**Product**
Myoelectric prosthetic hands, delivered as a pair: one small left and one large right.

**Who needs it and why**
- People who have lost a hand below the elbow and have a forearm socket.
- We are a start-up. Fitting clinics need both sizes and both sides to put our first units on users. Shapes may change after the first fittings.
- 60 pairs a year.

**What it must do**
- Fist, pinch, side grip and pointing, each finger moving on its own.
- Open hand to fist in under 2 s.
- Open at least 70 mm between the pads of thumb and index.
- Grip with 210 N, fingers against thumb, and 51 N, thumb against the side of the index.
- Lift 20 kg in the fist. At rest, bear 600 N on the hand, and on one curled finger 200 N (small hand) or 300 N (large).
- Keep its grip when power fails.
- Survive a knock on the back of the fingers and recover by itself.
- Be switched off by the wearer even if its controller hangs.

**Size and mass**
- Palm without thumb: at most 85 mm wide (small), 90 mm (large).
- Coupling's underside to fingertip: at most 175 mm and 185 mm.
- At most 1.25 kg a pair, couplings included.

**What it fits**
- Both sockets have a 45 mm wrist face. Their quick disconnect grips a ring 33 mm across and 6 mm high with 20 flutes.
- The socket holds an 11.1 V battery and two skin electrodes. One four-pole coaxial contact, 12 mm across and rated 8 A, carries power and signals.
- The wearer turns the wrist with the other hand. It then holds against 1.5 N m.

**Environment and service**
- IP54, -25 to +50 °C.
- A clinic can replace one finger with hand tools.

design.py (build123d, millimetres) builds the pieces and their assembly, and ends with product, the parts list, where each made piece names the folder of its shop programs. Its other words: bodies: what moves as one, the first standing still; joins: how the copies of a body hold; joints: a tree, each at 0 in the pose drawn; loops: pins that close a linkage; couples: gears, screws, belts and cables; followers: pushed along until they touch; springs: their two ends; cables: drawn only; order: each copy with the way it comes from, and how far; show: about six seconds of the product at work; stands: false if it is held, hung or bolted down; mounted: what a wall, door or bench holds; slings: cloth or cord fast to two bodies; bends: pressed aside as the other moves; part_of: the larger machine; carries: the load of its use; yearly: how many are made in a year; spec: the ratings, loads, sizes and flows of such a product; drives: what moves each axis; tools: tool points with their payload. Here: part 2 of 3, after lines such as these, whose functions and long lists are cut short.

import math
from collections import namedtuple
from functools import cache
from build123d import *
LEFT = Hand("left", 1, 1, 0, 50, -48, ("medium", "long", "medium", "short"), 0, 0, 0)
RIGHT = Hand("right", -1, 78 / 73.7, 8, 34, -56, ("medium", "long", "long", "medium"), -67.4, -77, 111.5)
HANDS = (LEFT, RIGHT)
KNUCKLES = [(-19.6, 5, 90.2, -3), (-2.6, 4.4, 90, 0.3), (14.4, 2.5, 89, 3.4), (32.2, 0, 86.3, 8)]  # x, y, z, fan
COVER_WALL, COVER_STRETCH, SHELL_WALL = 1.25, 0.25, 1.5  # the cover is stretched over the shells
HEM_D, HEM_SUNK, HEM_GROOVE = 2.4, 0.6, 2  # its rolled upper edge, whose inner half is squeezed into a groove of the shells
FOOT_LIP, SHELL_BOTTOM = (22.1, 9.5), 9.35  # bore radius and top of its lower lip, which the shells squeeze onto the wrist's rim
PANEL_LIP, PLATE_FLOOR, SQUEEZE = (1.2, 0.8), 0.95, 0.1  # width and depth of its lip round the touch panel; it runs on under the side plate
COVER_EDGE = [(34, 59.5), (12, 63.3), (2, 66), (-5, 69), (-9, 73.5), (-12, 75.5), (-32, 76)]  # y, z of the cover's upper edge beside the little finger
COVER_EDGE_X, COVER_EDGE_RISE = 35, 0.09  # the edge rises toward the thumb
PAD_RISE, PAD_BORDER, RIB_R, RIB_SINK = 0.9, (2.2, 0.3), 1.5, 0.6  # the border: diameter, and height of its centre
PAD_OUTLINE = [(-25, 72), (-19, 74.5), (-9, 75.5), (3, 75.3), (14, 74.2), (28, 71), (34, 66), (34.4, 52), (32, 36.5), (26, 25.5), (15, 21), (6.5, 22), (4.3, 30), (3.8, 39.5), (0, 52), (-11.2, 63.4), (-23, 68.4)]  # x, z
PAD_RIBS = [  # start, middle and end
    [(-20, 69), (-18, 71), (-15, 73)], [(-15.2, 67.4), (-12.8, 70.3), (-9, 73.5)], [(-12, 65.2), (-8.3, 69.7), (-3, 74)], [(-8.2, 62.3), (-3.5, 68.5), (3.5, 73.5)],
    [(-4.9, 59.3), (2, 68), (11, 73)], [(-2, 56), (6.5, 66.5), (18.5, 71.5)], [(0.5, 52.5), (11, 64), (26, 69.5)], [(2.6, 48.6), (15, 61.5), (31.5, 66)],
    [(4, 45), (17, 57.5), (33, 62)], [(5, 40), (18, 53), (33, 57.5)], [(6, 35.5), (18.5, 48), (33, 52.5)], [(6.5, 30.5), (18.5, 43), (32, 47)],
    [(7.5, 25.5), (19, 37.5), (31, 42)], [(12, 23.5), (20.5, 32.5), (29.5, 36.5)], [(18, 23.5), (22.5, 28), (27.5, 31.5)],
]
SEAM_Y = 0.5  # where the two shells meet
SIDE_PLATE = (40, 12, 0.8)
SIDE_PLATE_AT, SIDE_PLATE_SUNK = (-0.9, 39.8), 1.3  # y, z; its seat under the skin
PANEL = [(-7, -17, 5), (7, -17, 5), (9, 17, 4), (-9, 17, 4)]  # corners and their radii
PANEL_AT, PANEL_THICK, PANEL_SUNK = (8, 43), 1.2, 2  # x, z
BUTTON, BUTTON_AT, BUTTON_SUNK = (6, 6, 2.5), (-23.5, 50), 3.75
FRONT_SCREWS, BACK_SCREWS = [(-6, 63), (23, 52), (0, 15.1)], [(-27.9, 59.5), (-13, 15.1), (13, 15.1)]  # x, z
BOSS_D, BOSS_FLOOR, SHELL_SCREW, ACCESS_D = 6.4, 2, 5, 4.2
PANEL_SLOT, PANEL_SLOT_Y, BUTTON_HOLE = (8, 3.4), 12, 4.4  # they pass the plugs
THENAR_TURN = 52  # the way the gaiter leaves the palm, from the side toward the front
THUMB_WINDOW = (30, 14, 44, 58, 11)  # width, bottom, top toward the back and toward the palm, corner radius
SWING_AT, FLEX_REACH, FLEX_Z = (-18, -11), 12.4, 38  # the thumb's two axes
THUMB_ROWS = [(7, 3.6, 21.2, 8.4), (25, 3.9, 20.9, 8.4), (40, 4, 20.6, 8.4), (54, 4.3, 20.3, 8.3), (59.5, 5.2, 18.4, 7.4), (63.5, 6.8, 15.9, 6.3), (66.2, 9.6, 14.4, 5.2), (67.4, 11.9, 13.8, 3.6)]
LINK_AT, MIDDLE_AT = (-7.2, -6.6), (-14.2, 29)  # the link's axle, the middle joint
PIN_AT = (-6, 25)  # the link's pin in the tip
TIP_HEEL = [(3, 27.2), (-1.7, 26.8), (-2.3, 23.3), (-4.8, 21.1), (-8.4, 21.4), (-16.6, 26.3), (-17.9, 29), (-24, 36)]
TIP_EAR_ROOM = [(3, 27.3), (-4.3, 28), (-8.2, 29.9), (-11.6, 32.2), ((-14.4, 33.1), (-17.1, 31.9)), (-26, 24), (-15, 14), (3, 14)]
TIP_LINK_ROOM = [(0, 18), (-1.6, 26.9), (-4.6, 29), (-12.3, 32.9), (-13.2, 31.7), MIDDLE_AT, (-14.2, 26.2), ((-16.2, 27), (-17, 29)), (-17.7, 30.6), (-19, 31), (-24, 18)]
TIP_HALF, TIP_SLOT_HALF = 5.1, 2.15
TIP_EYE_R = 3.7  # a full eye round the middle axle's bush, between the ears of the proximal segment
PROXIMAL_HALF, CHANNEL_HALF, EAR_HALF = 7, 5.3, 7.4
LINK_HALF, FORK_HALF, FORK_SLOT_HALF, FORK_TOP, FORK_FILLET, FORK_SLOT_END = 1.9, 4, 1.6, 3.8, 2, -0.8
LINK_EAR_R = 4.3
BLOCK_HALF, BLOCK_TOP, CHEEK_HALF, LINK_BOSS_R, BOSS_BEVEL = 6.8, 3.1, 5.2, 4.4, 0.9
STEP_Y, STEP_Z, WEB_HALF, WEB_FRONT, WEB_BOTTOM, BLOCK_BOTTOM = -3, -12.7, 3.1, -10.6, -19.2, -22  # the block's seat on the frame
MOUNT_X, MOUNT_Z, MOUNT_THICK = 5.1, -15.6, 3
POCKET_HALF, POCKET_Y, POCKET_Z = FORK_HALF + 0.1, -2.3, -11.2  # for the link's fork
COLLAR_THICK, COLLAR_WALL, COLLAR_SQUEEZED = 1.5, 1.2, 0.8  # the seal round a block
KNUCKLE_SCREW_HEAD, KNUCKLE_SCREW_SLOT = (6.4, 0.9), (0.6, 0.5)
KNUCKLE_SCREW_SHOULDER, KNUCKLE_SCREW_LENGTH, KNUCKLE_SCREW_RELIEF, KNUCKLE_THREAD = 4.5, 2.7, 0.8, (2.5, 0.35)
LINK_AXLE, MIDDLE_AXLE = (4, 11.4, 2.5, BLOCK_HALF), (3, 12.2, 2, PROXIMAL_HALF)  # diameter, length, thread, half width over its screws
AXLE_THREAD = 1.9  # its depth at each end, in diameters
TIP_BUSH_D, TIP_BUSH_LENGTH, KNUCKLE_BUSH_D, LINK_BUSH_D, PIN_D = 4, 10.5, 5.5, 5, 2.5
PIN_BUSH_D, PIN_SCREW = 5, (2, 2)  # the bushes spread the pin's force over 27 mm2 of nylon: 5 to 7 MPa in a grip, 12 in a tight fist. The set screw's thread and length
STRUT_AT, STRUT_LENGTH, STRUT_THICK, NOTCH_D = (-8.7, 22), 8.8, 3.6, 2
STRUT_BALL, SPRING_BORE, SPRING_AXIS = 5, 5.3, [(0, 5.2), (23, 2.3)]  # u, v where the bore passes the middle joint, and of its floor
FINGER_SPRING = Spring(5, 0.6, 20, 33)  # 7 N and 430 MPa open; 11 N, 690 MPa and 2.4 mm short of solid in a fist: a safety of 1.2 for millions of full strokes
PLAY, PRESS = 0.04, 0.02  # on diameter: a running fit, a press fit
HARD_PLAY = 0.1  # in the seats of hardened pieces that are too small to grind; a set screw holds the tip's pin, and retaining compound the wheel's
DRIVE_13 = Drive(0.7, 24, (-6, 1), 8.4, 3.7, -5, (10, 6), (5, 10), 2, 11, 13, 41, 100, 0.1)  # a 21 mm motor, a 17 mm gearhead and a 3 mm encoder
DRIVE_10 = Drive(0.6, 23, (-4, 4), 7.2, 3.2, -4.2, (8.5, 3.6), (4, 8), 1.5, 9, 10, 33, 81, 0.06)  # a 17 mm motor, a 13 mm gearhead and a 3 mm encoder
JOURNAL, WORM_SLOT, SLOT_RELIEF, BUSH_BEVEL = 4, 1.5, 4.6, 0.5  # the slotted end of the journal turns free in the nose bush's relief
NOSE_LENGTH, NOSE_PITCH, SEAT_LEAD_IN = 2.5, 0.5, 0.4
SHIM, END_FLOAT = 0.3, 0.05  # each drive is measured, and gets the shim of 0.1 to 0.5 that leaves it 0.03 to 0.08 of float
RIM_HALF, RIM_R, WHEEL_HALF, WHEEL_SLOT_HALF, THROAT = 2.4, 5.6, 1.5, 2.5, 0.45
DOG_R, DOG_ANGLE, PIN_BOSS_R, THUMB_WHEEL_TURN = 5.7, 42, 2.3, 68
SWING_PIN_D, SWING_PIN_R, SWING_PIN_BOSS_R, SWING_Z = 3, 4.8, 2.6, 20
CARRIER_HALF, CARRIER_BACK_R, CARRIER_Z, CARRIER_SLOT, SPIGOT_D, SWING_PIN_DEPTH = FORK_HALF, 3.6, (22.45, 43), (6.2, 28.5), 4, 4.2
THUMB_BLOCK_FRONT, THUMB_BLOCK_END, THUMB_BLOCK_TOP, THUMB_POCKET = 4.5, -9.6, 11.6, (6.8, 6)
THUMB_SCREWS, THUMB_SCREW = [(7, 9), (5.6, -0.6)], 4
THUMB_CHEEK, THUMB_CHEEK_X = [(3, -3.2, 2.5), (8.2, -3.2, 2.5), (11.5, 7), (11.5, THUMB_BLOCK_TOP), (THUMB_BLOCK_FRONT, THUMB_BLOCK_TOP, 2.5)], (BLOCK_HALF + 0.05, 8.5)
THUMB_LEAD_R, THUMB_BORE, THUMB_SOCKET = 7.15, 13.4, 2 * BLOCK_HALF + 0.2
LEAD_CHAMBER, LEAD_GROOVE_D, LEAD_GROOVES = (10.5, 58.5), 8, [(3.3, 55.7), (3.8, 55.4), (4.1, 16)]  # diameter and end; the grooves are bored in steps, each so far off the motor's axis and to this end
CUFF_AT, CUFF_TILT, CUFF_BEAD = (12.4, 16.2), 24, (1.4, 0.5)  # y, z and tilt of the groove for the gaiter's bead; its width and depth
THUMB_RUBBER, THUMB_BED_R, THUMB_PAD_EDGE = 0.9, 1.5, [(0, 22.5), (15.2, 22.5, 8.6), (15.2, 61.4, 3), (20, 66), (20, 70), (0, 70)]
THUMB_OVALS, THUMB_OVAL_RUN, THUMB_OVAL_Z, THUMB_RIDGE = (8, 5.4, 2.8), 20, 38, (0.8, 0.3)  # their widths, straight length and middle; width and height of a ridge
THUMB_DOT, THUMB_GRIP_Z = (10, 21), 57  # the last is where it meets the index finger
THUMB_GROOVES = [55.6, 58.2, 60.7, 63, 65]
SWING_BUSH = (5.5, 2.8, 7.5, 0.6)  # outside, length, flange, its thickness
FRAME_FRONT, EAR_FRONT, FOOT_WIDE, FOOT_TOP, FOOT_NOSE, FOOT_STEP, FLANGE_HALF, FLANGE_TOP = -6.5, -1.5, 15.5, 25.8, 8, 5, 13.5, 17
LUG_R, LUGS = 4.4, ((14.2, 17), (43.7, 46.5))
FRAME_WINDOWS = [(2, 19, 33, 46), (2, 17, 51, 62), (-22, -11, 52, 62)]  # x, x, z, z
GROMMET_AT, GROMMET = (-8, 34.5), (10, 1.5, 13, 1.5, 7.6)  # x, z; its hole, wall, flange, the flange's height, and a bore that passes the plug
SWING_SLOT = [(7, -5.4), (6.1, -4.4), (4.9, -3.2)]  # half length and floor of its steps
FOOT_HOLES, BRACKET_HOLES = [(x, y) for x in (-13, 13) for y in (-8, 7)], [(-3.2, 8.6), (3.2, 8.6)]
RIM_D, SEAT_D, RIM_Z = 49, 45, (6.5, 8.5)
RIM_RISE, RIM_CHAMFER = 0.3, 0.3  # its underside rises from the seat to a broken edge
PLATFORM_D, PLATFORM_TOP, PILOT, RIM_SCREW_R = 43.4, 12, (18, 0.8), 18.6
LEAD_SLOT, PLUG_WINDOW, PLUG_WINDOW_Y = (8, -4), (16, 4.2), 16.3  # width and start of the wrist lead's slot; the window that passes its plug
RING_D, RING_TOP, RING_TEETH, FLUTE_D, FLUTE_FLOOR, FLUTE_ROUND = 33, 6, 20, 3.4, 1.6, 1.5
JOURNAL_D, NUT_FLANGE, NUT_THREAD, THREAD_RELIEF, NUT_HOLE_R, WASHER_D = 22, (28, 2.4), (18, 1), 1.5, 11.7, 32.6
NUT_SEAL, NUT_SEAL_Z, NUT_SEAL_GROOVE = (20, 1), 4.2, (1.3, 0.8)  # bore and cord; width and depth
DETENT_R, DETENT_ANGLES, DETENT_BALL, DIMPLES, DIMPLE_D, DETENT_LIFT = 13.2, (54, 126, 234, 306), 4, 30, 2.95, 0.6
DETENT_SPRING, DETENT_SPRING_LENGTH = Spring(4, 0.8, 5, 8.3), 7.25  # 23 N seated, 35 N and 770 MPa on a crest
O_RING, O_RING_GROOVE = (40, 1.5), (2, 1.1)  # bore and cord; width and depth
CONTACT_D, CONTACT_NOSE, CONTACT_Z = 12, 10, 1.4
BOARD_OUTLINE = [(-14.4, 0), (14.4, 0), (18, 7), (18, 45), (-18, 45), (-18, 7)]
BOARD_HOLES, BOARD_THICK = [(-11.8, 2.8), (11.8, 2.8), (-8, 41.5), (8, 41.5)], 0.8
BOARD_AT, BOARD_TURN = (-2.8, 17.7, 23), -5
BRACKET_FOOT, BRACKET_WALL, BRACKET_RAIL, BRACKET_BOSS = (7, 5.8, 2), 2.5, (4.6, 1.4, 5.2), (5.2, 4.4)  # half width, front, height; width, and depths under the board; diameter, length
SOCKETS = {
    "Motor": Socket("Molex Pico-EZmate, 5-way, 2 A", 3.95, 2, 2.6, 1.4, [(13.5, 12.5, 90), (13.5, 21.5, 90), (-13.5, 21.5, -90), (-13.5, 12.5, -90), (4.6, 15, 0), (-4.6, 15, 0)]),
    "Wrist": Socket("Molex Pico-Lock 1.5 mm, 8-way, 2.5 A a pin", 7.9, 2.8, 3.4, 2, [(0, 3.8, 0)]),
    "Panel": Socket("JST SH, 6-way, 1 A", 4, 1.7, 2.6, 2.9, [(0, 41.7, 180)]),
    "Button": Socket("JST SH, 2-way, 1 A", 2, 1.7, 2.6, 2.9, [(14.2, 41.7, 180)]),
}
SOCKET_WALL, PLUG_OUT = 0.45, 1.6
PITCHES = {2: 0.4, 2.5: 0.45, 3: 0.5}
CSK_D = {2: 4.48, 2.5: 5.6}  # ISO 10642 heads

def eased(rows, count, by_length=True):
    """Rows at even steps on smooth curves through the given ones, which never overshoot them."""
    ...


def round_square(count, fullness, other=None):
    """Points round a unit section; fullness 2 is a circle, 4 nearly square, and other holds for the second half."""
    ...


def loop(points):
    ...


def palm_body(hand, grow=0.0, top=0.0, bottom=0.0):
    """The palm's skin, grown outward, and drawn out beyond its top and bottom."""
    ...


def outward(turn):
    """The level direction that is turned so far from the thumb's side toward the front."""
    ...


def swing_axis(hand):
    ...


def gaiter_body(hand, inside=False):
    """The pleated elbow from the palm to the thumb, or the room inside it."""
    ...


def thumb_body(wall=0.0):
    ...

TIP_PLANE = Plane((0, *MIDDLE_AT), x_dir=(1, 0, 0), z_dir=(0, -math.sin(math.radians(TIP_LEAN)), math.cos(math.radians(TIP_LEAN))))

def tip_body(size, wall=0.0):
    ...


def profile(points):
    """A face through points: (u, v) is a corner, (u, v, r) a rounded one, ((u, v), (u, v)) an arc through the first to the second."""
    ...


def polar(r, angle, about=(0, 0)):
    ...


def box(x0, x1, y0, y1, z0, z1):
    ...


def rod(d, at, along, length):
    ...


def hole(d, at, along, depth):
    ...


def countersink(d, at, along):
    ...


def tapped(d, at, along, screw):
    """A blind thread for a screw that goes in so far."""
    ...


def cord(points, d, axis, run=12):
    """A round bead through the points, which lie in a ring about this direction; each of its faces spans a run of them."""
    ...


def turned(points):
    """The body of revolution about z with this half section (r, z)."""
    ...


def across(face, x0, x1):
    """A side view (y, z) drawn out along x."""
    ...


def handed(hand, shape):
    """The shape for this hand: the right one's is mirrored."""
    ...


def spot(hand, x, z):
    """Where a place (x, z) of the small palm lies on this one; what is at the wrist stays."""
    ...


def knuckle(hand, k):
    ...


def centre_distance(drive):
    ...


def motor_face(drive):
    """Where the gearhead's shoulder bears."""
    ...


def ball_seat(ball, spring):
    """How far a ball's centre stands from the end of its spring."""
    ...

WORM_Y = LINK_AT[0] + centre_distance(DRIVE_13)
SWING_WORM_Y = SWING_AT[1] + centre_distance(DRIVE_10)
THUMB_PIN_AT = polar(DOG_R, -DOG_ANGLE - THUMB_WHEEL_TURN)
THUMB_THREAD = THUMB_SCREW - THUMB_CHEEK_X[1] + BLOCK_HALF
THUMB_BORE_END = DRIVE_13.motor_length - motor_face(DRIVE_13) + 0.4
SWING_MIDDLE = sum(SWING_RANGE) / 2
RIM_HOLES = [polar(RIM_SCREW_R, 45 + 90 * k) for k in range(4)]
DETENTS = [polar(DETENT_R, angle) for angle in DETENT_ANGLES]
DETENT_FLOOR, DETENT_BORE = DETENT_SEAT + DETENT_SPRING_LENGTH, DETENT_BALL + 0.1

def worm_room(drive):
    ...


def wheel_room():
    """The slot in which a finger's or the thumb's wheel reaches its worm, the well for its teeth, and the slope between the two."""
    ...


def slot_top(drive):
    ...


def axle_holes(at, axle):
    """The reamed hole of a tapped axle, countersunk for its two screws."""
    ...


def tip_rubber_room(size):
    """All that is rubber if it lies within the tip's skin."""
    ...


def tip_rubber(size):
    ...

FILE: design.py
def spring_bore():
    """The floor of the spring's bore, with z toward its mouth."""
    start, floor = (TIP_PLANE.from_local_coords((0, v, u)) for u, v in SPRING_AXIS)
    return Plane(floor, x_dir=(1, 0, 0), z_dir=start - floor)


def ball_height():
    """How far the strut holds the ball off the bore's floor."""
    nose = spring_bore().to_local_coords(Vector(0, *STRUT_AT))
    return nose.Z - math.sqrt(STRUT_LENGTH**2 - nose.Y**2)


FINGER_SPRING_LENGTH = ball_height() - ball_seat(STRUT_BALL, FINGER_SPRING)
BALL_AT = tuple(spring_bore().from_local_coords((0, 0, ball_height())))[1:]
STRUT_ANGLE = math.degrees(math.atan2(BALL_AT[1] - STRUT_AT[1], BALL_AT[0] - STRUT_AT[0]))


def spring_room():
    """The spring's bore, out through the heel."""
    return spring_bore().location * rod(SPRING_BORE, (0, 0, 0), (0, 0, 1), 42)


def tip_core(size):
    with BuildPart() as part:
        add(tip_body(size))
        add(tip_rubber_room(size), mode=Mode.SUBTRACT)
        with BuildSketch(Plane.YZ):
            add(profile([*TIP_HEEL, (-26, 10), (3, 10)]))
        extrude(amount=9, both=True, mode=Mode.SUBTRACT)
        for way in (-1, 1):
            add(across(profile(TIP_EAR_ROOM), way * TIP_HALF, way * 9), mode=Mode.SUBTRACT)
            add(Pos(way * 9.4, -8.5, 31.2) * Rot(62, 0, 0) * Solid.revolve(Plane.XZ * profile([(0, -11), ((3.9, 0), (0, 11))]), 360, Axis.Z).rotate(Axis.Z, -90 + way * 90), mode=Mode.SUBTRACT)  # the scallop over the ear
        add(rod(2 * TIP_EYE_R, (-TIP_HALF, *MIDDLE_AT), (1, 0, 0), 2 * TIP_HALF))
        add([across(profile(TIP_LINK_ROOM), -TIP_SLOT_HALF, TIP_SLOT_HALF), spring_room()], mode=Mode.SUBTRACT)
        hole(TIP_BUSH_D, (-9, *MIDDLE_AT), (1, 0, 0), 18)
        hole(PIN_BUSH_D, (-9, *PIN_AT), (1, 0, 0), 18)
    return part.part


def make_short_tip():
    return tip_core("short")


def make_medium_tip():
    return tip_core("medium")


def make_long_tip():
    return tip_core("long")


def make_short_tip_rubber():
    return tip_rubber("short")


def make_medium_tip_rubber():
    return tip_rubber("medium")


def make_long_tip_rubber():
    return tip_rubber("long")


def coil(spring, length):
    with BuildPart() as part:
        Cylinder(spring.outer / 2, length, align=(Align.CENTER, Align.CENTER, Align.MIN))
        Hole(spring.outer / 2 - spring.wire)
    return part.part


def make_finger_spring():
    return coil(FINGER_SPRING, FINGER_SPRING_LENGTH)


def make_strut():
    """A round nose at the origin, a waist that passes the link's head, and a cradle for the ball."""
    cradle = lambda angle: polar(STRUT_BALL / 2, 180 + angle, (STRUT_LENGTH, 0))
    with BuildPart() as part:
        with BuildSketch() as sketch:
            add(profile([(0, -0.2), (4, 0, 2), (6.1, -1.5), cradle(32), (cradle(0), cradle(-24)), (5.6, 1.3), (3, 1.3), (0, 0.25)]))
            Circle((NOTCH_D - HARD_PLAY) / 2)
            fillet(sketch.vertices().filter_by_position(Axis.X, 0, NOTCH_D / 2), 0.8)
        extrude(amount=STRUT_THICK)
    return part.part


def knuckle_screw_outline():
    (head, height), shoulder = KNUCKLE_SCREW_HEAD, (KNUCKLE_SCREW_SHOULDER - PLAY) / 2
    under, top = EAR_HALF - CHEEK_HALF - height + 0.05, EAR_HALF - CHEEK_HALF + 0.05
    r, root, tip = KNUCKLE_THREAD[0] / 2, KNUCKLE_THREAD[0] / 2 - 0.25, -KNUCKLE_SCREW_LENGTH
    return [(0, tip), (root, tip), (r, tip + r - root), (r, -KNUCKLE_SCREW_RELIEF), (root, -KNUCKLE_SCREW_RELIEF), (root, 0), (shoulder, 0), (shoulder, under), (head / 2, under), (head / 2, top - 0.2), (head / 2 - 0.2, top), (0, top)]


def make_knuckle_screw():
    with BuildPart() as part:
        with BuildSketch(Plane.XZ):
            add(profile(knuckle_screw_outline()))
        revolve()
        top, (width, depth) = knuckle_screw_outline()[-1][1], KNUCKLE_SCREW_SLOT
        add(box(-4, 4, -width / 2, width / 2, top - depth, top), mode=Mode.SUBTRACT)
    return part.part


def axle_mouth(d, length, thread, half):
    """The countersink on which the screw's head seats."""
    return CSK_D[thread] - (2 * half - length)


def axle(d, length, thread, half):
    with BuildPart() as part:
        Cylinder((d - PRESS) / 2, length)
        Hole((thread - PITCHES[thread]) / 2)
        for way in (-1, 1):
            hole(thread, (0, 0, way * length / 2), (0, 0, -way), AXLE_THREAD * thread)
            countersink(axle_mouth(d, length, thread, half), (0, 0, way * length / 2), (0, 0, -way))
    return part.part


def make_link_axle():  # wheel and link bend it across the block's pocket, so it is hardened and ground
    return axle(*LINK_AXLE)


def make_middle_axle():
    return axle(*MIDDLE_AXLE)


def plain_bush_outline(bore, d, length):
    r = (d + PRESS) / 2
    return [(bore / 2, 0), (r - 0.15, 0), (r, 0.15), (r, length), (bore / 2, length)]


def plain_bush(*size):
    with BuildPart() as part:
        with BuildSketch(Plane.XZ):
            add(profile(plain_bush_outline(*size)))
        revolve()
    return part.part


KNUCKLE_BUSH_X = (CHEEK_HALF + CHANNEL_HALF) / 2  # it stands a little out of its ear, and keeps that off the block's cheek
KNUCKLE_BUSH = (KNUCKLE_SCREW_SHOULDER + PRESS, KNUCKLE_BUSH_D, EAR_HALF - KNUCKLE_SCREW_HEAD[1] - KNUCKLE_BUSH_X)
LINK_BUSH = (LINK_AXLE[0] + PLAY, LINK_BUSH_D, FORK_HALF - FORK_SLOT_HALF)
WHEEL_BUSH = (LINK_AXLE[0] + PLAY, LINK_BUSH_D, 2 * WHEEL_HALF)


def make_knuckle_bush():
    return plain_bush(*KNUCKLE_BUSH)


def make_link_bush():
    return plain_bush(*LINK_BUSH)


def make_wheel_bush():
    return plain_bush(*WHEEL_BUSH)


TIP_BUSH = (MIDDLE_AXLE[0] + PRESS, TIP_BUSH_D, TIP_BUSH_LENGTH)
PIN_BUSH = (PIN_D + PRESS, PIN_BUSH_D, TIP_HALF - TIP_SLOT_HALF)


def knurled_bush(bore, d, length):  # the knurl bites in the nylon
    with BuildPart() as part:
        Cylinder((d + 2 * PRESS) / 2, length)
        chamfer(part.edges().filter_by(GeomType.CIRCLE), 0.2)
        Hole(bore / 2)
    return part.part


def make_tip_bush():
    return knurled_bush(*TIP_BUSH)


def make_pin_bush():
    return knurled_bush(*PIN_BUSH)


def block_plan(more=0.0, front=WEB_FRONT, corner=0.0):
    """A knuckle block from above, grown by so much."""
    half, rounded = BLOCK_HALF + more, [corner] if corner else []
    return profile([(-half, front - more, *rounded), (half, front - more, *rounded), (half, WORM_Y), ((0, WORM_Y + half), (-half, WORM_Y))])


def collar_plan(wall):
    return block_plan(wall, corner=2 * wall)


def make_knuckle_collar():  # closed-cell foam, which the shells squeeze by a third
    with BuildPart() as part:
        with BuildSketch():
            add(collar_plan(COLLAR_WALL))
            add(block_plan(), mode=Mode.SUBTRACT)
        extrude(amount=COLLAR_THICK)
    return part.part


# ---------------------------------------------------------------- thumb
def make_thumb_block():
    worm_y, top = centre_distance(DRIVE_13), -motor_face(DRIVE_13)
    with BuildPart() as part:
        with BuildSketch(Plane.YZ):
            add(profile([(worm_y, -5), (worm_y, THUMB_BLOCK_TOP), (THUMB_BLOCK_FRONT, THUMB_BLOCK_TOP), (THUMB_BLOCK_FRONT, 6.4), polar(LINK_BOSS_R, 110), (polar(LINK_BOSS_R, 180), polar(LINK_BOSS_R, 268))]))
        extrude(amount=BLOCK_HALF, both=True)
        add(Pos(0, worm_y) * turned([(0, top), (BLOCK_HALF, top), (BLOCK_HALF, -5), ((5.6, -8.1), (2.8, THUMB_BLOCK_END)), (0, THUMB_BLOCK_END)]))
        with BuildSketch(Plane.XZ.offset(-THUMB_POCKET[0])):  # the pocket for the carrier
            add(profile([(-POCKET_HALF, -12), (POCKET_HALF, -12), *((way * POCKET_HALF, THUMB_POCKET[1], 1.5) for way in (1, -1))]))
        extrude(amount=14, mode=Mode.SUBTRACT)
        add([room.rotate(Axis.Y, 180) for room in (*wheel_room(), worm_room(DRIVE_13))], mode=Mode.SUBTRACT)
        axle_holes((0, 0), LINK_AXLE)
        for at in THUMB_SCREWS:
            for way in (-1, 1):
                tapped(2, (way * BLOCK_HALF, *at), (-way, 0, 0), THUMB_THREAD)
    return part.part


def make_thumb_carrier():
    flex, (bottom, top) = (FLEX_REACH, FLEX_Z), CARRIER_Z
    pin = (FLEX_REACH + THUMB_PIN_AT[0], FLEX_Z + THUMB_PIN_AT[1])
    with BuildPart() as part:
        with BuildSketch(Plane.YZ):
            add(profile([(0, bottom), (SWING_PIN_R + SWING_PIN_BOSS_R, bottom), (SWING_PIN_R + SWING_PIN_BOSS_R, 29), polar(PIN_BOSS_R, -45, pin), polar(LINK_EAR_R, -72, flex), (polar(LINK_EAR_R, 20, flex), polar(LINK_EAR_R, 88, flex)), (4, top), (0, top)]))
        extrude(amount=CARRIER_HALF, both=True)
        add(Solid.extrude(Pos(0, 0, bottom) * profile([(-CARRIER_HALF, 0), ((0, -CARRIER_BACK_R), (CARRIER_HALF, 0))]), (0, 0, top - bottom)))
        with BuildSketch(Plane.XZ.offset(-CARRIER_SLOT[0])):
            add(profile([(FORK_SLOT_HALF, 45), (-FORK_SLOT_HALF, 45), *((way * FORK_SLOT_HALF, CARRIER_SLOT[1], 1.5) for way in (-1, 1))]))
        extrude(amount=-14, mode=Mode.SUBTRACT)
        hole(SPIGOT_D - PRESS, (0, 0, bottom), (0, 0, 1), top - bottom)
        hole(SWING_PIN_D + PRESS, (0, SWING_PIN_R, bottom), (0, 0, 1), SWING_PIN_DEPTH)
        hole(LINK_BUSH_D, (-CARRIER_HALF, *flex), (1, 0, 0), 2 * CARRIER_HALF)
        hole(PIN_D + PRESS, (-CARRIER_HALF, *pin), (1, 0, 0), 2 * CARRIER_HALF)
    return part.part


@cache
def thumb_rubber_room():
    """The pad's bed, with a round corner all along its rim."""
    side_view = across(profile(THUMB_PAD_EDGE), -11, 11)
    room = (side_view - thumb_body(THUMB_RUBBER)).solid()
    return room.fillet(THUMB_BED_R, [edge for edge in room.edges().filter_by(GeomType.BSPLINE) if side_view.shell().distance_to(edge @ 0.5) < 0.01])


def thumb_ridges():
    """Oval ridges on the thumb's pad, one inside the other."""
    thick, height = THUMB_RIDGE
    with BuildSketch(Plane.XZ, mode=Mode.PRIVATE) as sketch:
        with Locations((0, THUMB_OVAL_Z)):
            for width in THUMB_OVALS:
                SlotCenterToCenter(THUMB_OVAL_RUN, width, rotation=90)
                SlotCenterToCenter(THUMB_OVAL_RUN, width - 2 * thick, rotation=90, mode=Mode.SUBTRACT)
    return [(Solid.extrude(face, (0, 8, 0)) & thumb_body(-height)) - thumb_body(height) for face in sketch.sketch.faces()]

def thumb_grooves():
    """They run round the front of the tip, and fade out at its sides."""
    rows, grooves = eased([(*row, 0) for row in THUMB_ROWS], 300), []
    for z in THUMB_GROOVES:
        _, face, _, half, _ = min(rows, key=lambda row: abs(row[0] - z))
        line = Edge.make_three_point_arc((-half, face + 0.22 * half, z), (0, face - 0.05, z), (half, face + 0.22 * half, z))
        grooves.append(Solid.sweep(Face(Wire.make_circle(0.6, Plane(line @ 0, z_dir=line % 0))), Wire([line])))
    return grooves


def cuff_ring(width, depth):
    """A band round the thumb, down to this depth under its skin."""
    return Pos(0, *CUFF_AT) * Rot(-CUFF_TILT, 0, 0) * box(-14, 14, -14, 14, -width / 2, width / 2) - thumb_body(depth)


def make_thumb_pad():
    with BuildPart() as part:
        add(thumb_body() & thumb_rubber_room())
        add(thumb_ridges())
        add(thumb_grooves(), mode=Mode.SUBTRACT)
    return part.part


def lead_grooves(off):
    """The middles of the grooves for the motor's lead, in a left and in a right hand."""
    return [polar(off, angle, (0, centre_distance(DRIVE_13))) for angle in (135, 45)]


def make_thumb_housing():  # a tube round the motor, with two cheeks that are screwed to the block
    worm_y, (inner, outer) = centre_distance(DRIVE_13), THUMB_CHEEK_X
    with BuildPart() as part:
        add(thumb_body())
        add([thumb_rubber_room(), cuff_ring(*CUFF_BEAD)], mode=Mode.SUBTRACT)
        add([across(profile(THUMB_CHEEK), way * 5, way * outer) for way in (-1, 1)])
        add(box(-inner, inner, 0, worm_y, -9, THUMB_BLOCK_TOP + 0.2), mode=Mode.SUBTRACT)
        for d, end in ((THUMB_SOCKET, 0.2 - motor_face(DRIVE_13)), (THUMB_BORE, THUMB_BORE_END), LEAD_CHAMBER):
            hole(d, (0, worm_y, -9), (0, 0, 1), end + 9)
        for off, end in LEAD_GROOVES:
            for at in lead_grooves(off):
                hole(LEAD_GROOVE_D, (*at, 0), (0, 0, 1), end)
        for way in (-1, 1):
            hole(1.4, (way * THUMB_ROWS[1][3], *THUMB_DOT), (-way, 0, 0), 0.5)
            for at in THUMB_SCREWS:
                hole(2.2, (way * outer, *at), (-way, 0, 0), outer)
                countersink(CSK_D[2], (way * outer, *at), (-way, 0, 0))
    return part.part


def swing_bush_outline():
    d, length, flange, thick = SWING_BUSH
    r, bore = (d + PRESS) / 2, (SPIGOT_D + PLAY) / 2
    return [(bore, -length), (r - 0.2, -length), (r, 0.3 - length), (r, 0), (flange / 2, 0), (flange / 2, thick), (bore, thick)]


def make_swing_bush():
    with BuildPart() as part:
        with BuildSketch(Plane.XZ):
            add(profile(swing_bush_outline()))
        revolve()
    return part.part


# ---------------------------------------------------------------- frame
def swing_drive(hand):
    """The swing wheel's place, with the motor toward the little finger."""
    return Location(Plane(swing_axis(hand) + Vector(0, 0, SWING_Z), x_dir=(0, 0, 1), z_dir=(-1, 0, 0)))


def frame_face(hand, x, z, way):
    """Where a shell's boss stands on the frame's front (-1) or back (1)."""
    x, high = spot(hand, x, z)
    y = way * FLANGE_HALF if z < FLANGE_TOP else FRAME_FRONT if way < 0 else KNUCKLES[0][1] + STEP_Y
    return Vector(x, y, high)


def grommet_place(hand):
    """Where the thumb's lead enters the frame's front, with z toward the back."""
    x, z = spot(hand, *GROMMET_AT)
    return Pos(x, FRAME_FRONT, z) * Rot(-90, 0, 0)


def frame(hand):
    swing, lift = swing_axis(hand), hand.lift
    seat = lambda k, x, z: (lambda p: (p.X, p.Z))((knuckle(hand, k) * Pos(x, 0, z)).position)
    ear = spot(hand, *BACK_SCREWS[0])
    nose = swing.X - FOOT_NOSE
    with BuildPart() as part:
        with BuildSketch(Plane.XZ.offset(-FRAME_FRONT)):
            add(profile([(nose + 2, FOOT_TOP + lift - 1), (FOOT_WIDE, FOOT_TOP + lift - 1), (*seat(3, 5, -44), 6), seat(3, BLOCK_HALF, -20), *(seat(k, x, STEP_Z) for k in (3, 2, 1, 0) for x in (BLOCK_HALF - 1.2 * (k < 3), -BLOCK_HALF - 2.1 * (k > 0))),
                         (*seat(0, -BLOCK_HALF, -22), 2), (ear[0] - 2, ear[1] + 2.2, 2), (ear[0] - 2, ear[1] - 2.2, 2), (nose + 2, ear[1] - 9, 3)]))
        extrude(amount=FRAME_FRONT - KNUCKLES[0][1] - STEP_Y)
        add(box(-40, ear[0] + 3.4, -9, EAR_FRONT, LUGS[1][1] + lift + 3, 72 + lift), mode=Mode.SUBTRACT)  # clears the palm shell's corner
        for k in range(4):
            place = knuckle(hand, k)
            add(place * box(-8.6, 60, STEP_Y, 9, -70, 0), mode=Mode.SUBTRACT)
            add(place * box(-BLOCK_HALF - 3.5, BLOCK_HALF + 0.6, -16, STEP_Y - MOUNT_THICK, MOUNT_Z - 3.5, 0), mode=Mode.SUBTRACT)
            add(place * box(-WEB_HALF - 0.05, WEB_HALF + 0.05, -16, 9, BLOCK_BOTTOM - 1, 0), mode=Mode.SUBTRACT)
            add([place * rod(2.2, (x, 0, MOUNT_Z), (0, -1, 0), 9) for x in (-MOUNT_X, MOUNT_X)], mode=Mode.SUBTRACT)
        with BuildSketch(Plane.XZ.offset(-SWING_WORM_Y)):  # the foot, which houses the swing drive
            add(profile([(-FOOT_WIDE, PLATFORM_TOP), (FOOT_WIDE, PLATFORM_TOP), (FOOT_WIDE, FOOT_TOP + lift), (nose, FOOT_TOP + lift), (nose, LUGS[0][1] + lift), (swing.X - LUG_R, LUGS[0][0] + lift), (-FOOT_WIDE, LUGS[0][0] + lift)]))
        extrude(amount=SWING_WORM_Y - FRAME_FRONT, both=True)
        add(box(-FOOT_WIDE, FOOT_WIDE, -FLANGE_HALF, FLANGE_HALF, PLATFORM_TOP, FLANGE_TOP))
        add(box(nose - 1, swing.X - FOOT_STEP, SWING_WORM_Y + 4.2, 9, 0, FOOT_TOP + lift + 1), mode=Mode.SUBTRACT)
        for z0, z1 in LUGS:
            with BuildSketch(Plane.XY.offset(z0 + lift)):
                add(profile([(swing.X - LUG_R, -4), (swing.X - LUG_R, swing.Y), ((swing.X, swing.Y - LUG_R), (swing.X + LUG_R, swing.Y)), (swing.X + LUG_R, -4)]))
            extrude(amount=z1 - z0)
        hole(SWING_BUSH[0], swing, (0, 0, 1), LUGS[1][1])
        drive = swing_drive(hand)
        add([drive * worm_room(DRIVE_10), drive * rod(DRIVE_10.motor_d + 0.05, (0, centre_distance(DRIVE_10), motor_face(DRIVE_10)), (0, 0, -1), 40)], mode=Mode.SUBTRACT)
        add([box(swing.X - half, swing.X + half, swing.Y, floor, LUGS[0][1] + lift, 2 * SWING_Z - LUGS[0][1] + lift) for half, floor in SWING_SLOT], mode=Mode.SUBTRACT)
        for x0, x1, z0, z1 in FRAME_WINDOWS:
            with BuildSketch(Plane.XZ.offset(-3)):
                with Locations(spot(hand, (x0 + x1) / 2, (z0 + z1) / 2)):
                    RectangleRounded(x1 - x0, z1 - z0, 3.5)
            extrude(amount=10, mode=Mode.SUBTRACT)
        hole(GROMMET[0], grommet_place(hand).position, (0, 1, 0), 12)
        hole(GROMMET[2] + 1, (grommet_place(hand) * Pos(0, 0, GROMMET[1])).position, (0, 1, 0), 12)
        for d, places in ((2.5, FOOT_HOLES), (2, BRACKET_HOLES)):
            for at in places:
                hole(d, (*at, PLATFORM_TOP), (0, 0, 1), FLANGE_TOP - PLATFORM_TOP)
        for at in DETENTS:
            hole(DETENT_BORE + 0.1, (*at, PLATFORM_TOP), (0, 0, 1), DETENT_FLOOR - PLATFORM_TOP)
        for way, places in ((-1, FRONT_SCREWS), (1, BACK_SCREWS)):
            for x, z in places:
                if z < FLANGE_TOP:
                    tapped(2, frame_face(hand, x, z, way), (0, -way, 0), SHELL_SCREW - BOSS_FLOOR)
                else:
                    hole(2, frame_face(hand, x, z, way), (0, -way, 0), 9)
    return handed(hand, part.part)


def make_left_frame():
    return frame(LEFT)


def make_right_frame():
    return frame(RIGHT)


# ---------------------------------------------------------------- wrist
O_RING_Z = (RIM_Z[1] + PLATFORM_TOP) / 2


def platform_outline():
    r, seat = PLATFORM_D / 2, RIM_Z[1] + PILOT[1]
    root, low, high = r - O_RING_GROOVE[1], O_RING_Z - O_RING_GROOVE[0] / 2, O_RING_Z + O_RING_GROOVE[0] / 2
    return [(0, seat), (PILOT[0] / 2, seat), (PILOT[0] / 2, RIM_Z[1]), (r - 0.2, RIM_Z[1]), (r, RIM_Z[1] + 0.2), (r, low), (root, low), (root, high), (r, high), (r, PLATFORM_TOP - 0.3), (r - 0.3, PLATFORM_TOP), (0, PLATFORM_TOP)]


def make_platform():
    with BuildPart() as part:
        with BuildSketch(Plane.XZ):
            add(profile(platform_outline()))
        revolve()
        with BuildSketch(Plane.XY.offset(RIM_Z[1])):  # the way of the wrist's lead
            (width, start), r = LEAD_SLOT, 1.6
            add(profile([(-width / 2, start, r), (width / 2, start, r), (width / 2, PLUG_WINDOW_Y), (-width / 2, PLUG_WINDOW_Y)]))
            with Locations((0, PLUG_WINDOW_Y)):
                RectangleRounded(*PLUG_WINDOW, r)
        extrude(amount=PLATFORM_TOP, mode=Mode.SUBTRACT)
        for at in RIM_HOLES:
            hole(2.5, (*at, RIM_Z[1]), (0, 0, 1), PLATFORM_TOP)
        for at in FOOT_HOLES:
            hole(2.7, (*at, RIM_Z[1]), (0, 0, 1), PLATFORM_TOP)
            countersink(CSK_D[2.5], (*at, RIM_Z[1]), (0, 0, 1))
        for at in DETENTS:
            hole(DETENT_BORE + 0.1, (*at, RIM_Z[1]), (0, 0, 1), PLATFORM_TOP)
    return part.part


def rim_outline():
    (bottom, top), r, pilot, end = RIM_Z, NUT_THREAD[0] / 2, (PILOT[0] - PLAY) / 2, 0.3
    root, relief, nose, body, high = r - 0.7, bottom - THREAD_RELIEF, CONTACT_NOSE / 2 + 0.05, CONTACT_D / 2 + 0.05, top + PILOT[1] - 0.1
    return [(nose, end), (root, end), (r, end + r - root), (r, relief), (root, relief), (root, bottom), (SEAT_D / 2, bottom), (RIM_D / 2 - RIM_CHAMFER, bottom + RIM_RISE), (RIM_D / 2, bottom + RIM_RISE + RIM_CHAMFER),
            (RIM_D / 2, top - 0.2), (RIM_D / 2 - 0.2, top), (pilot, top), (pilot, high), (body + 0.3, high), (body, high - 0.3), (body, CONTACT_Z), (nose, CONTACT_Z)]


def make_wrist_rim():
    with BuildPart() as part:
        with BuildSketch(Plane.XZ):
            add(profile(rim_outline()))
        revolve()
        for at in RIM_HOLES:
            hole(2.7, (*at, RIM_Z[0]), (0, 0, 1), 3)
            countersink(CSK_D[2.5], (*at, RIM_Z[0]), (0, 0, 1))
        for at in DETENTS:
            hole(DETENT_BORE, (*at, RIM_Z[0]), (0, 0, 1), 3)
    return part.part


def ring_outline():
    bore, room, shoulder = JOURNAL_D / 2, NUT_FLANGE[0] / 2 + 0.1, NUT_FLANGE[1]
    return [(room + 0.3, 0), (RING_D / 2 - 0.4, 0), (RING_D / 2, 0.4), (RING_D / 2, RING_TOP), (bore, RING_TOP), (bore, shoulder + 0.6), (bore + 0.35, shoulder), (room, shoulder), (room, 0.3)]


def make_toothed_ring():  # locks into the socket's quick disconnect; hardened for the detents' balls
    with BuildPart() as part:
        with BuildSketch(Plane.XZ):
            add(profile(ring_outline()))
        revolve()
        with PolarLocations(RING_D / 2 + 0.4, RING_TEETH, 180 / RING_TEETH):
            add(turned([(0, FLUTE_FLOOR), (FLUTE_D / 2, FLUTE_FLOOR, FLUTE_ROUND), (FLUTE_D / 2, RING_TOP + 1), (0, RING_TOP + 1)]), mode=Mode.SUBTRACT)
        with Locations((0, 0, RING_TOP)), PolarLocations(DETENT_R, DIMPLES, DETENT_ANGLES[0]):
            Cone(0, DIMPLE_D / 2, DIMPLE_D / 2, align=(Align.CENTER, Align.CENTER, Align.MAX), mode=Mode.SUBTRACT)
    return part.part


def nut_outline():
    bore, r, flange, face, top = NUT_THREAD[0] / 2, (JOURNAL_D - PLAY) / 2, NUT_FLANGE[0] / 2, NUT_FLANGE[1] - PLAY, RIM_Z[0]
    root, low, high = JOURNAL_D / 2 - NUT_SEAL_GROOVE[1], NUT_SEAL_Z - NUT_SEAL_GROOVE[0] / 2, NUT_SEAL_Z + NUT_SEAL_GROOVE[0] / 2
    return [(bore, 0.15), (flange, 0.15), (flange, face), (r, face), (r, low), (root, low), (root, high), (r, high), (r, top - 0.3), (r - 0.3, top), (bore, top)]


NUT_HOLE, NUT_HOLES = (2, 1.5), [polar(NUT_HOLE_R, angle) for angle in (0, 180)]  # for a pin spanner: diameter and the z of their floor, and their places


def make_wrist_nut():  # it seats on the rim, and so leaves the ring its end float
    with BuildPart() as part:
        with BuildSketch(Plane.XZ):
            add(profile(nut_outline()))
        revolve()
        for at in NUT_HOLES:
            hole(NUT_HOLE[0], (*at, 0), (0, 0, 1), NUT_HOLE[1])
    return part.part


def make_thrust_washer():  # the detents' balls key it to the rim
    with BuildPart() as part:
        with BuildSketch():
            Circle(WASHER_D / 2)
            Circle(JOURNAL_D / 2 + 0.1, mode=Mode.SUBTRACT)
            for angle in DETENT_ANGLES:
                with Locations(polar(DETENT_R - 1.5, angle)):
                    SlotCenterToCenter(3, DETENT_BORE, rotation=angle, mode=Mode.SUBTRACT)
        extrude(amount=RIM_Z[0] - RING_TOP)
    return part.part


def make_detent_spring():
    return coil(DETENT_SPRING, DETENT_SPRING_LENGTH)


# ---------------------------------------------------------------- shells, cover and gaiter
def on_skin(hand, start, way, grow=0.0):
    """Where a line from outside meets the palm's skin, and the skin's normal there."""
    return min(palm_body(hand, grow).find_intersection_points(Axis(start, way)), key=lambda hit: (hit[0] - Vector(start)).length)


@cache
def seats(hand):
    """The flat seats of side plate, touch panel and power button, each with y up the hand and z outward."""
    def seat(start, way, sunk, half=1.0):
        point, normal = on_skin(hand, start, way)
        low, high = (on_skin(hand, Vector(start) + Vector(0, 0, z), way)[0] for z in (-half, half))
        level = Vector(0, 0, 1).cross(normal if normal.dot(Vector(way)) < 0 else -normal)
        normal = level.cross(high - low).normalized()
        return Plane(point - normal * sunk, x_dir=level, z_dir=normal)

    (px, pz), (bx, bz) = spot(hand, *PANEL_AT), spot(hand, *BUTTON_AT)
    return seat((60, SIDE_PLATE_AT[0], SIDE_PLATE_AT[1] + hand.lift), (-1, 0, 0), SIDE_PLATE_SUNK, SIDE_PLATE[0] / 2), seat((px, 60, pz), (0, -1, 0), PANEL_SUNK, PANEL[2][1]), seat((bx, 60, bz), (0, -1, 0), BUTTON_SUNK)


def seat_outlines(more=0.0):
    rounded = lambda w, h, r: profile([(x * (w / 2 + more), y * (h / 2 + more), r + more) for x, y in ((-1, -1), (1, -1), (1, 1), (-1, 1))])
    return rounded(SIDE_PLATE[1], SIDE_PLATE[0], SIDE_PLATE[1] / 2 - 0.05), profile([(x + math.copysign(more, x), y + math.copysign(more, y), r + more) for x, y, r in PANEL]), rounded(*BUTTON[:2], 0.3)


def over_seat(plane, face, height):
    return Solid.extrude(plane * face, plane.z_dir * height)


def thumb_window(hand, more=0.0):
    width, bottom, back_top, palm_top, r = THUMB_WINDOW
    plane = Plane(swing_axis(hand) - outward(THENAR_TURN) * 7, x_dir=Vector(0, 0, 1).cross(outward(THENAR_TURN)), z_dir=outward(THENAR_TURN))
    return over_seat(plane, profile([(x * (width / 2 + more), z, r) for x, z in ((-1, bottom - more), (1, bottom - more), (1, palm_top + more), (-1, back_top + more))]), 30)


def above_cover(hand):
    """All that lies above the middle of the cover's hem."""
    edge = [Vector(60, y, z + hand.lift - HEM_D / 2 + 0.2 - COVER_EDGE_RISE * (60 - COVER_EDGE_X * hand.wide)) for y, z in COVER_EDGE]
    corners = [edge[-1], edge[-1] + Vector(0, 0, 30), edge[0] + Vector(0, 0, 46), edge[0]]
    return Solid.extrude(Face(Wire([Edge.make_spline(edge), *(Edge.make_line(a, b) for a, b in zip(corners, corners[1:]))])), (-120, 0, 120 * COVER_EDGE_RISE))


@cache
def hem(hand, d):
    edge = (palm_body(hand, -HEM_SUNK) - above_cover(hand)).faces().sort_by()[-1].outer_wire()
    return cord([edge @ (k / 48) for k in range(48)], d, (0, 0, -1))


def panel_lip(hand, less=0.0):
    """The cover's lip round the touch panel; less its squeeze, the lip's groove."""
    (width, depth), plane = PANEL_LIP, seats(hand)[1]
    return over_seat(plane.offset(less - depth), seat_outlines(width - less)[1], 8) - over_seat(plane.offset(-2), seat_outlines(less - SQUEEZE)[1], 12)


def screw_bosses(hand, way):
    """The bosses of the palm shell (-1) or the back shell (1), and their holes."""
    feet = [frame_face(hand, x, z, way) for x, z in (FRONT_SCREWS if way < 0 else BACK_SCREWS)]
    out = Vector(0, way, 0)
    return [rod(BOSS_D, foot, out, 30) for foot in feet], [hollow for foot in feet for hollow in (rod(2.3, foot, out, 30), rod(4.4, foot + out * BOSS_FLOOR, out, 30))]


@cache
def shell(hand):
    """Both shells as one; their top is the glossy cap under the knuckles. A bead of silicone closes their seam there, where the cover leaves it bare."""
    bosses, holes = ([*a, *b] for a, b in zip(screw_bosses(hand, -1), screw_bosses(hand, 1)))
    (plate, panel, button), outside, gland_top = seats(hand), COVER_STRETCH - COVER_WALL, STEP_Z + COLLAR_THICK + 0.1
    round_blocks = lambda plan, z0, z1: [knuckle(hand, k) * Solid.extrude(Pos(0, 0, z0) * plan, (0, 0, z1 - z0)) for k in range(4)]
    recesses = lambda wall: [over_seat(plate.offset(SQUEEZE - PLATE_FLOOR - wall), seat_outlines(PLATE_FLOOR + wall)[0], 8), over_seat(button.offset(-wall), seat_outlines(0.15 + wall)[2], 8)]
    with BuildPart() as room:
        add(palm_body(hand, outside - SHELL_WALL, -SHELL_WALL + COVER_STRETCH, 0.5))
        add(box(-40, 40, -40, 40, 0, PLATFORM_TOP + 0.1), mode=Mode.SUBTRACT)
        add([*bosses, *recesses(0.9), over_seat(panel.offset(-PANEL_LIP[1] - 0.8), seat_outlines(PANEL_LIP[0] + 0.8)[1], 8)], mode=Mode.SUBTRACT)
        add(round_blocks(collar_plan(COLLAR_SQUEEZED + 1.1), STEP_Z + 0.25, -7), mode=Mode.SUBTRACT)  # the glands of the collars
    with BuildPart() as part:
        add(palm_body(hand, outside))
        corner = block_plan(2 * COLLAR_SQUEEZED, corner=3 * COLLAR_SQUEEZED) & profile([(-9, -13), (-2, -13), (-2, -6), (-9, -6)])
        add(round_blocks(corner, STEP_Z - 1.4, STEP_Z + 1.1)[0])  # carries the gland round the index block's bare corner
        add([hem(hand, HEM_GROOVE), box(-40, 40, -40, 40, 0, SHELL_BOTTOM)], mode=Mode.SUBTRACT)
        add(room.part, mode=Mode.SUBTRACT)
        little, end = knuckle(hand, 3), LINK_AT[1] + motor_face(DRIVE_13) - DRIVE_13.motor_length
        add(little * rod(DRIVE_13.motor_d + 0.5, (0, WORM_Y, end - 0.3), (0, 0, 1), 10), mode=Mode.SUBTRACT)  # clears the little finger's motor
        hole(PLATFORM_D + 0.2, (0, 0, 0), (0, 0, 1), PLATFORM_TOP + 0.3)
        add([*recesses(0), panel_lip(hand, SQUEEZE), over_seat(panel, seat_outlines(0.5)[1], 8)], mode=Mode.SUBTRACT)
        add(round_blocks(collar_plan(COLLAR_SQUEEZED), STEP_Z - 0.7, gland_top), mode=Mode.SUBTRACT)
        add(round_blocks(block_plan(0.2, LINK_AT[0] - LINK_BOSS_R), gland_top - 0.1, -3), mode=Mode.SUBTRACT)
        add([knuckle(hand, k) * box(-FORK_HALF - 0.3, FORK_HALF + 0.3, -15, WEB_FRONT, gland_top - 0.05, -3) for k in range(4)], mode=Mode.SUBTRACT)  # clears the links of a shut fist
        add([knuckle(hand, k) * rod(ACCESS_D, (x, STEP_Y - MOUNT_THICK, MOUNT_Z), (0, -1, 0), 30) for k in range(4) for x in (-MOUNT_X, MOUNT_X)], mode=Mode.SUBTRACT)  # the blocks' screws come out through these, under the cover
        add(little * box(MOUNT_X - 1, MOUNT_X + 1.4, -16, STEP_Y - MOUNT_THICK, MOUNT_Z, STEP_Z - 0.6), mode=Mode.SUBTRACT)  # the outermost opens into its gland
        add([thumb_window(hand, 0.4), *holes], mode=Mode.SUBTRACT)
        add(box(-45, swing_axis(hand).X, -12, SEAM_Y, LUGS[0][1] + hand.lift, LUGS[1][1] + hand.lift + 1), mode=Mode.SUBTRACT)  # lets the palm shell pass the thumb's carrier
        (wide, high), y = PANEL_SLOT, PANEL_SLOT_Y
        add([panel.location * box(-wide / 2, wide / 2, y - high / 2, y + high / 2, -4, 1), button.location * rod(BUTTON_HOLE, (0, 0, -4), (0, 0, 1), 5)], mode=Mode.SUBTRACT)
    return part.part


def half_shell(hand, way):
    with BuildPart() as part:
        add(shell(hand))
        add(box(-60, 60, SEAM_Y + way * 0.05, -way * 60, 0, 120), mode=Mode.SUBTRACT)
    return handed(hand, part.part)


def make_left_palm_shell():
    return half_shell(LEFT, -1)


def make_left_back_shell():
    return half_shell(LEFT, 1)


def make_right_palm_shell():
    return half_shell(RIGHT, -1)


def make_right_back_shell():
    return half_shell(RIGHT, 1)


def pad_rib(hand, arc):
    """A round rib that rises out of the palm pad and sinks into it again."""
    line = Edge.make_three_point_arc(*(spot(hand, *p) for p in arc))
    sections, end = [], 1.6 / line.length
    for t in (0, end, (0.5 + end) / 2, 0.5, (1.5 - end) / 2, 1 - end, 1):
        point, normal = on_skin(hand, ((line @ t).X, -60, (line @ t).Y), (0, 1, 0), PAD_RISE)
        inward = normal * math.copysign(1, normal.Y)
        side = inward.cross(Vector((line % t).X, 0, (line % t).Y)).normalized()
        centre, r = point + inward * (RIB_R if t in (0, 1) else RIB_SINK), RIB_R * (0.7 if t in (0, 1) else 1)
        sections.append(loop([centre + (inward * a + side * b) * r for a, b in round_square(8, 2)]))
    return Solid.make_loft(sections)


@cache
def cover_body(hand):
    """The cover's outside: skin, ribbed pad with its border, the dot over the power button, and the hem."""
    outline, (plate, panel, button) = loop([Vector(x, -40, z) for x, z in (spot(hand, *p) for p in PAD_OUTLINE)]), seats(hand)
    with BuildPart() as part:
        add(palm_body(hand))
        add(palm_body(hand, PAD_RISE) & Solid.extrude(Face(outline), (0, 36, 0)))
        add(cord([on_skin(hand, outline @ (k / 60), (0, 1, 0), PAD_BORDER[1])[0] for k in range(60)], PAD_BORDER[0], (0, 1, 0), run=6))
        add([pad_rib(hand, arc) for arc in PAD_RIBS])
        add(button.location * rod(5, (0, 0, BUTTON_SUNK - 0.6), (0, 0, 1), 1))
        add([above_cover(hand), thumb_window(hand), over_seat(plate, seat_outlines(0.15)[0], 8), over_seat(panel.offset(-2), seat_outlines(-SQUEEZE)[1], 8)], mode=Mode.SUBTRACT)
        add(hem(hand, HEM_D))
    return part.part


@cache
def cover_room(hand, hemmed=True):
    """What the shells fill, less the cover's lips, the floor under the side plate and the hem."""
    r, top = FOOT_LIP
    with BuildPart() as part:
        add(palm_body(hand, -COVER_WALL, 0.5, 0.5))
        add([*[hem(hand, HEM_D)] * hemmed, panel_lip(hand), turned([(r, 0), (40, 0), (40, top), (r, top)]), over_seat(seats(hand)[0].offset(-PLATE_FLOOR), seat_outlines(PLATE_FLOOR + SQUEEZE)[0], 8)], mode=Mode.SUBTRACT)
        add(knuckle(hand, 3) * Solid.extrude(Pos(0, 0, STEP_Z - 0.7) * collar_plan(COLLAR_SQUEEZED), (0, 0, 5)))  # at the little finger's corner the hem presses on the collar
    return part.part


def cover(hand):
    with BuildPart() as part:
        add(cover_body(hand))
        add(cover_room(hand), mode=Mode.SUBTRACT)
    return handed(hand, part.part)


def make_left_cover():
    return cover(LEFT)


def make_right_cover():
    return cover(RIGHT)


def gaiter_room(hand):
    """The room inside the gaiter, less the bead that holds its cuff in the thumb's groove."""
    thumb = Pos(swing_axis(hand)) * Rot(0, 0, 90 + hand.swing) * Pos(0, FLEX_REACH, FLEX_Z)
    return gaiter_body(hand, True) - thumb * cuff_ring(CUFF_BEAD[0] - 0.2, CUFF_BEAD[1] + 2 * SQUEEZE)


def gaiter(hand):
    with BuildPart() as part:
        add(gaiter_body(hand))
        add(gaiter_room(hand), mode=Mode.SUBTRACT)
        add(palm_body(hand), mode=Mode.SUBTRACT)
    return handed(hand, part.part.solids().sort_by(SortBy.VOLUME)[-1])


def make_left_gaiter():
    return gaiter(LEFT)


def make_right_gaiter():
    return gaiter(RIGHT)


def make_side_plate():
    with BuildPart() as part:
        with BuildSketch():
            add(seat_outlines()[0])
        extrude(amount=SIDE_PLATE[2])
    return part.part


def board_place(hand):
    """The board's underside, which lies on its bracket behind the motors; its sockets face the back shell."""
    return Pos(BOARD_AT[0], BOARD_AT[1], BOARD_AT[2] + hand.lift) * Rot(0, 0, 180 + BOARD_TURN) * Rot(90, 0, 0)


def bracket(hand):
    """It stands on the frame's flange, and its two rails lie in the gaps between the motors."""
    (half, front, high), (wide, top, bottom), board = BRACKET_FOOT, BRACKET_RAIL, board_place(hand)
    (x0, z), (x1, _) = ((p.X, p.Z) for p in ((board * Pos(at)).position for at in BOARD_HOLES[1::-1]))
    with BuildPart() as part:
        add(box(-half, half, front, FLANGE_HALF, FLANGE_TOP, FLANGE_TOP + high))
        with BuildSketch(Plane.XZ.offset(-FLANGE_HALF)):
            add(profile([(-half, FLANGE_TOP), (half, FLANGE_TOP), (half, z - 3.4), (x1 + 2, z - 3.4), (x1 + 2, z + 0.8), (x0 - 2, z + 0.8), (x0 - 2, z - 3.4), (-half, z - 3.4)]))
        extrude(amount=BRACKET_WALL)
        add([board * box(u - wide / 2, u + wide / 2, 0, v, -bottom - 0.3, -top) for u, v in BOARD_HOLES[2:]])
        add([board * rod(BRACKET_BOSS[0], (u, v, 0), (0, 0, -1), BRACKET_BOSS[1] + 1.6 * (v < 10 and u > 0)) for u, v in BOARD_HOLES])
        add([knuckle(hand, k) * rod(DRIVE_13.motor_d + 0.5, (0, WORM_Y, 0), (0, 0, -1), DRIVE_13.motor_length - motor_face(DRIVE_13) - LINK_AT[1] + 0.4) for k in range(3)], mode=Mode.SUBTRACT)
        add([board * rod(3, (*at, 0), (0, 0, -1), 3.2) for at in BOARD_HOLES], mode=Mode.SUBTRACT)
        for at in BRACKET_HOLES:
            hole(2.3, (*at, FLANGE_TOP), (0, 0, 1), high)
    return handed(hand, part.part)


def make_left_bracket():
    return bracket(LEFT)


def make_right_bracket():
    return bracket(RIGHT)

def make_control_board():
    with BuildPart() as part:
        with BuildSketch():
            add(profile(BOARD_OUTLINE))
            with Locations(*BOARD_HOLES):
                Circle(1.1, mode=Mode.SUBTRACT)
        extrude(amount=BOARD_THICK)
    return part.part


# ---------------------------------------------------------------- bought parts
def gearmotor_case(drive):
    r, nose = drive.motor_d / 2, drive.nose / 2
    return turned([(0, -drive.motor_length), (r - 0.5, -drive.motor_length), (r, 0.5 - drive.motor_length), (r, 0), (nose, 0), (nose, NOSE_LENGTH), (3.3, NOSE_LENGTH), (3.3, NOSE_LENGTH - 0.3), (1.52, NOSE_LENGTH - 0.3), (1.52, -2), (0, -2)])


def gearmotor_shaft(drive):
    tang = WORM_SLOT / 2 - 0.02
    return rod(3, (0, 0, -1.95), (0, 0, 1), slot_top(drive) - motor_face(drive) + 1.75) - [box(-2, 2, way * tang, way * 2, NOSE_LENGTH, 9) for way in (-1, 1)]


def shim(drive):
    bore, d = drive.shim
    return turned([(bore / 2, -SHIM), (d / 2, -SHIM), (d / 2, 0), (bore / 2, 0)])


def hex_socket(across_flats, top, depth):
    return extrude(Pos(0, 0, top) * RegularPolygon(across_flats / 2, 6, major_radius=False), -depth)


def countersunk_screw(d, length):
    head = CSK_D[d] / 2
    return turned([(0, -length), (0.4 * d, -length), (d / 2, 0.1 * d - length), (d / 2, d / 2 - head), (head, 0), (0, 0)]) - hex_socket(0.6 * d + 0.1, 0, 0.4 * d)


def cap_screw(length):
    return turned([(0, -length), (0.75, -length), (1, 0.25 - length), (1, 0), (1.9, 0), (1.9, 1.8), (1.75, 2), (0, 2)]) - hex_socket(1.5, 2, 1.1)


def set_screw(d, length):
    return turned([(0, -length), (0.375 * d, -length), (d / 2, 0.125 * d - length), (d / 2, 0), (0, 0)]) - hex_socket(0.45 * d, 0, 0.4 * d)


def pan_screw(length):
    return turned([(0, -length), (0.75, -length), (1, 0.25 - length), (1, 0), (2, 0), (2, 0.7), (1.2, 1.6), (0, 1.6)]) - [box(-1, 1, -0.2, 0.2, 0.7, 2), box(-0.2, 0.2, -1, 1, 0.7, 2)]


def dowel(d, length):
    return turned([(0, 0), (d / 2 - 0.2, 0), (d / 2, 0.2), (d / 2, length - 0.2), (d / 2 - 0.2, length), (0, length)])


def open_grommet():
    hole_d, wall, flange, height, bore = GROMMET
    return turned([(bore / 2, -height, 0.6), (flange / 2, -height, 1), (flange / 2, 0), (hole_d / 2, 0), (hole_d / 2, wall), (flange / 2, wall), (flange / 2, wall + height, 1), (bore / 2, wall + height, 0.6)])


def wrist_contact():
    """The boss from which its flat lead leaves keys it in the platform's slot."""
    top, half = RIM_Z[1] + PILOT[1], LEAD_SLOT[0] / 2 - 0.1
    return turned([(0, 0.2), (CONTACT_NOSE / 2, 0.2), (CONTACT_NOSE / 2, CONTACT_Z), (CONTACT_D / 2, CONTACT_Z), (CONTACT_D / 2, top), (0, top)]) - rod(4.4, (0, 0, 0), (0, 0, 1), 7) + box(-half, half, -2.2, 2.2, top, PLATFORM_TOP - 0.3)


def plug_room(name, more=0.0):
    """What a plug fills of its socket. A motor's plug is pressed down into it, the others slide in."""
    _, half, back, mouth, height, _ = SOCKETS[name]
    wall = SOCKET_WALL - more
    if name == "Motor":
        return box(wall - half, half - wall, wall - mouth, back - wall, SOCKET_WALL, height + 0.15)
    return box(wall - half, half - wall, -mouth - PLUG_OUT, back - 1.2, wall, height - wall)


def socket(name):
    _, half, back, mouth, height, _ = SOCKETS[name]
    body = box(-half, half, -mouth, back, 0, height) - plug_room(name)
    return body - box(1 - half, half - 1, -mouth, 0, SOCKET_WALL, height) if name == "Motor" else body


# ---------------------------------------------------------------- where things sit
def stand(hand):
    return Pos(hand.x, hand.y) * Rot(0, 0, hand.turn)


def on_hand(hand, plane):
    """The place of a piece that both hands share, from its plane on the left one."""
    flip = lambda v: Vector(hand.side * v.X, v.Y, v.Z)
    return stand(hand) * Location(Plane(flip(plane.origin), x_dir=flip(plane.x_dir) * hand.side, z_dir=flip(plane.z_dir)))


def both_sides(place, half, at):
    """The two ends of a pivot, with z outward."""
    return [place * Pos(way * half, *at) * Rot(0, way * 90, 0) for way in (-1, 1)]


def crosswise(place, at, x=0.0):
    """With z along the pivot."""
    return place * Pos(x, *at) * Plane.YZ.location


FINGER_PLACES = [on_hand(hand, Plane(knuckle(hand, k))) for hand in HANDS for k in range(4)]
TIP_SIZES = [size for hand in HANDS for size in hand.tips]
CARRIERS = [on_hand(hand, Plane(Pos(swing_axis(hand)) * Rot(0, 0, 90 + hand.swing))) for hand in HANDS]
THUMBS = [place * Pos(0, FLEX_REACH, FLEX_Z) for place in CARRIERS]
# each worm drive's place, and how far its wheel is turned
GEARS_13 = [(place * Pos(0, *LINK_AT), 0) for place in FINGER_PLACES] + [(place * Rot(0, 180, 0), THUMB_WHEEL_TURN) for place in THUMBS]
GEARS_10 = [(on_hand(hand, Plane(swing_drive(hand))), hand.swing - SWING_MIDDLE) for hand in HANDS]
WORMS_13, WORMS_10 = ([place * Pos(0, centre_distance(drive)) * Rot(0, 0, -90 - drive.teeth * turn) for place, turn in gears] for drive, gears in ((DRIVE_13, GEARS_13), (DRIVE_10, GEARS_10)))
STANDS = [stand(hand) for hand in HANDS]
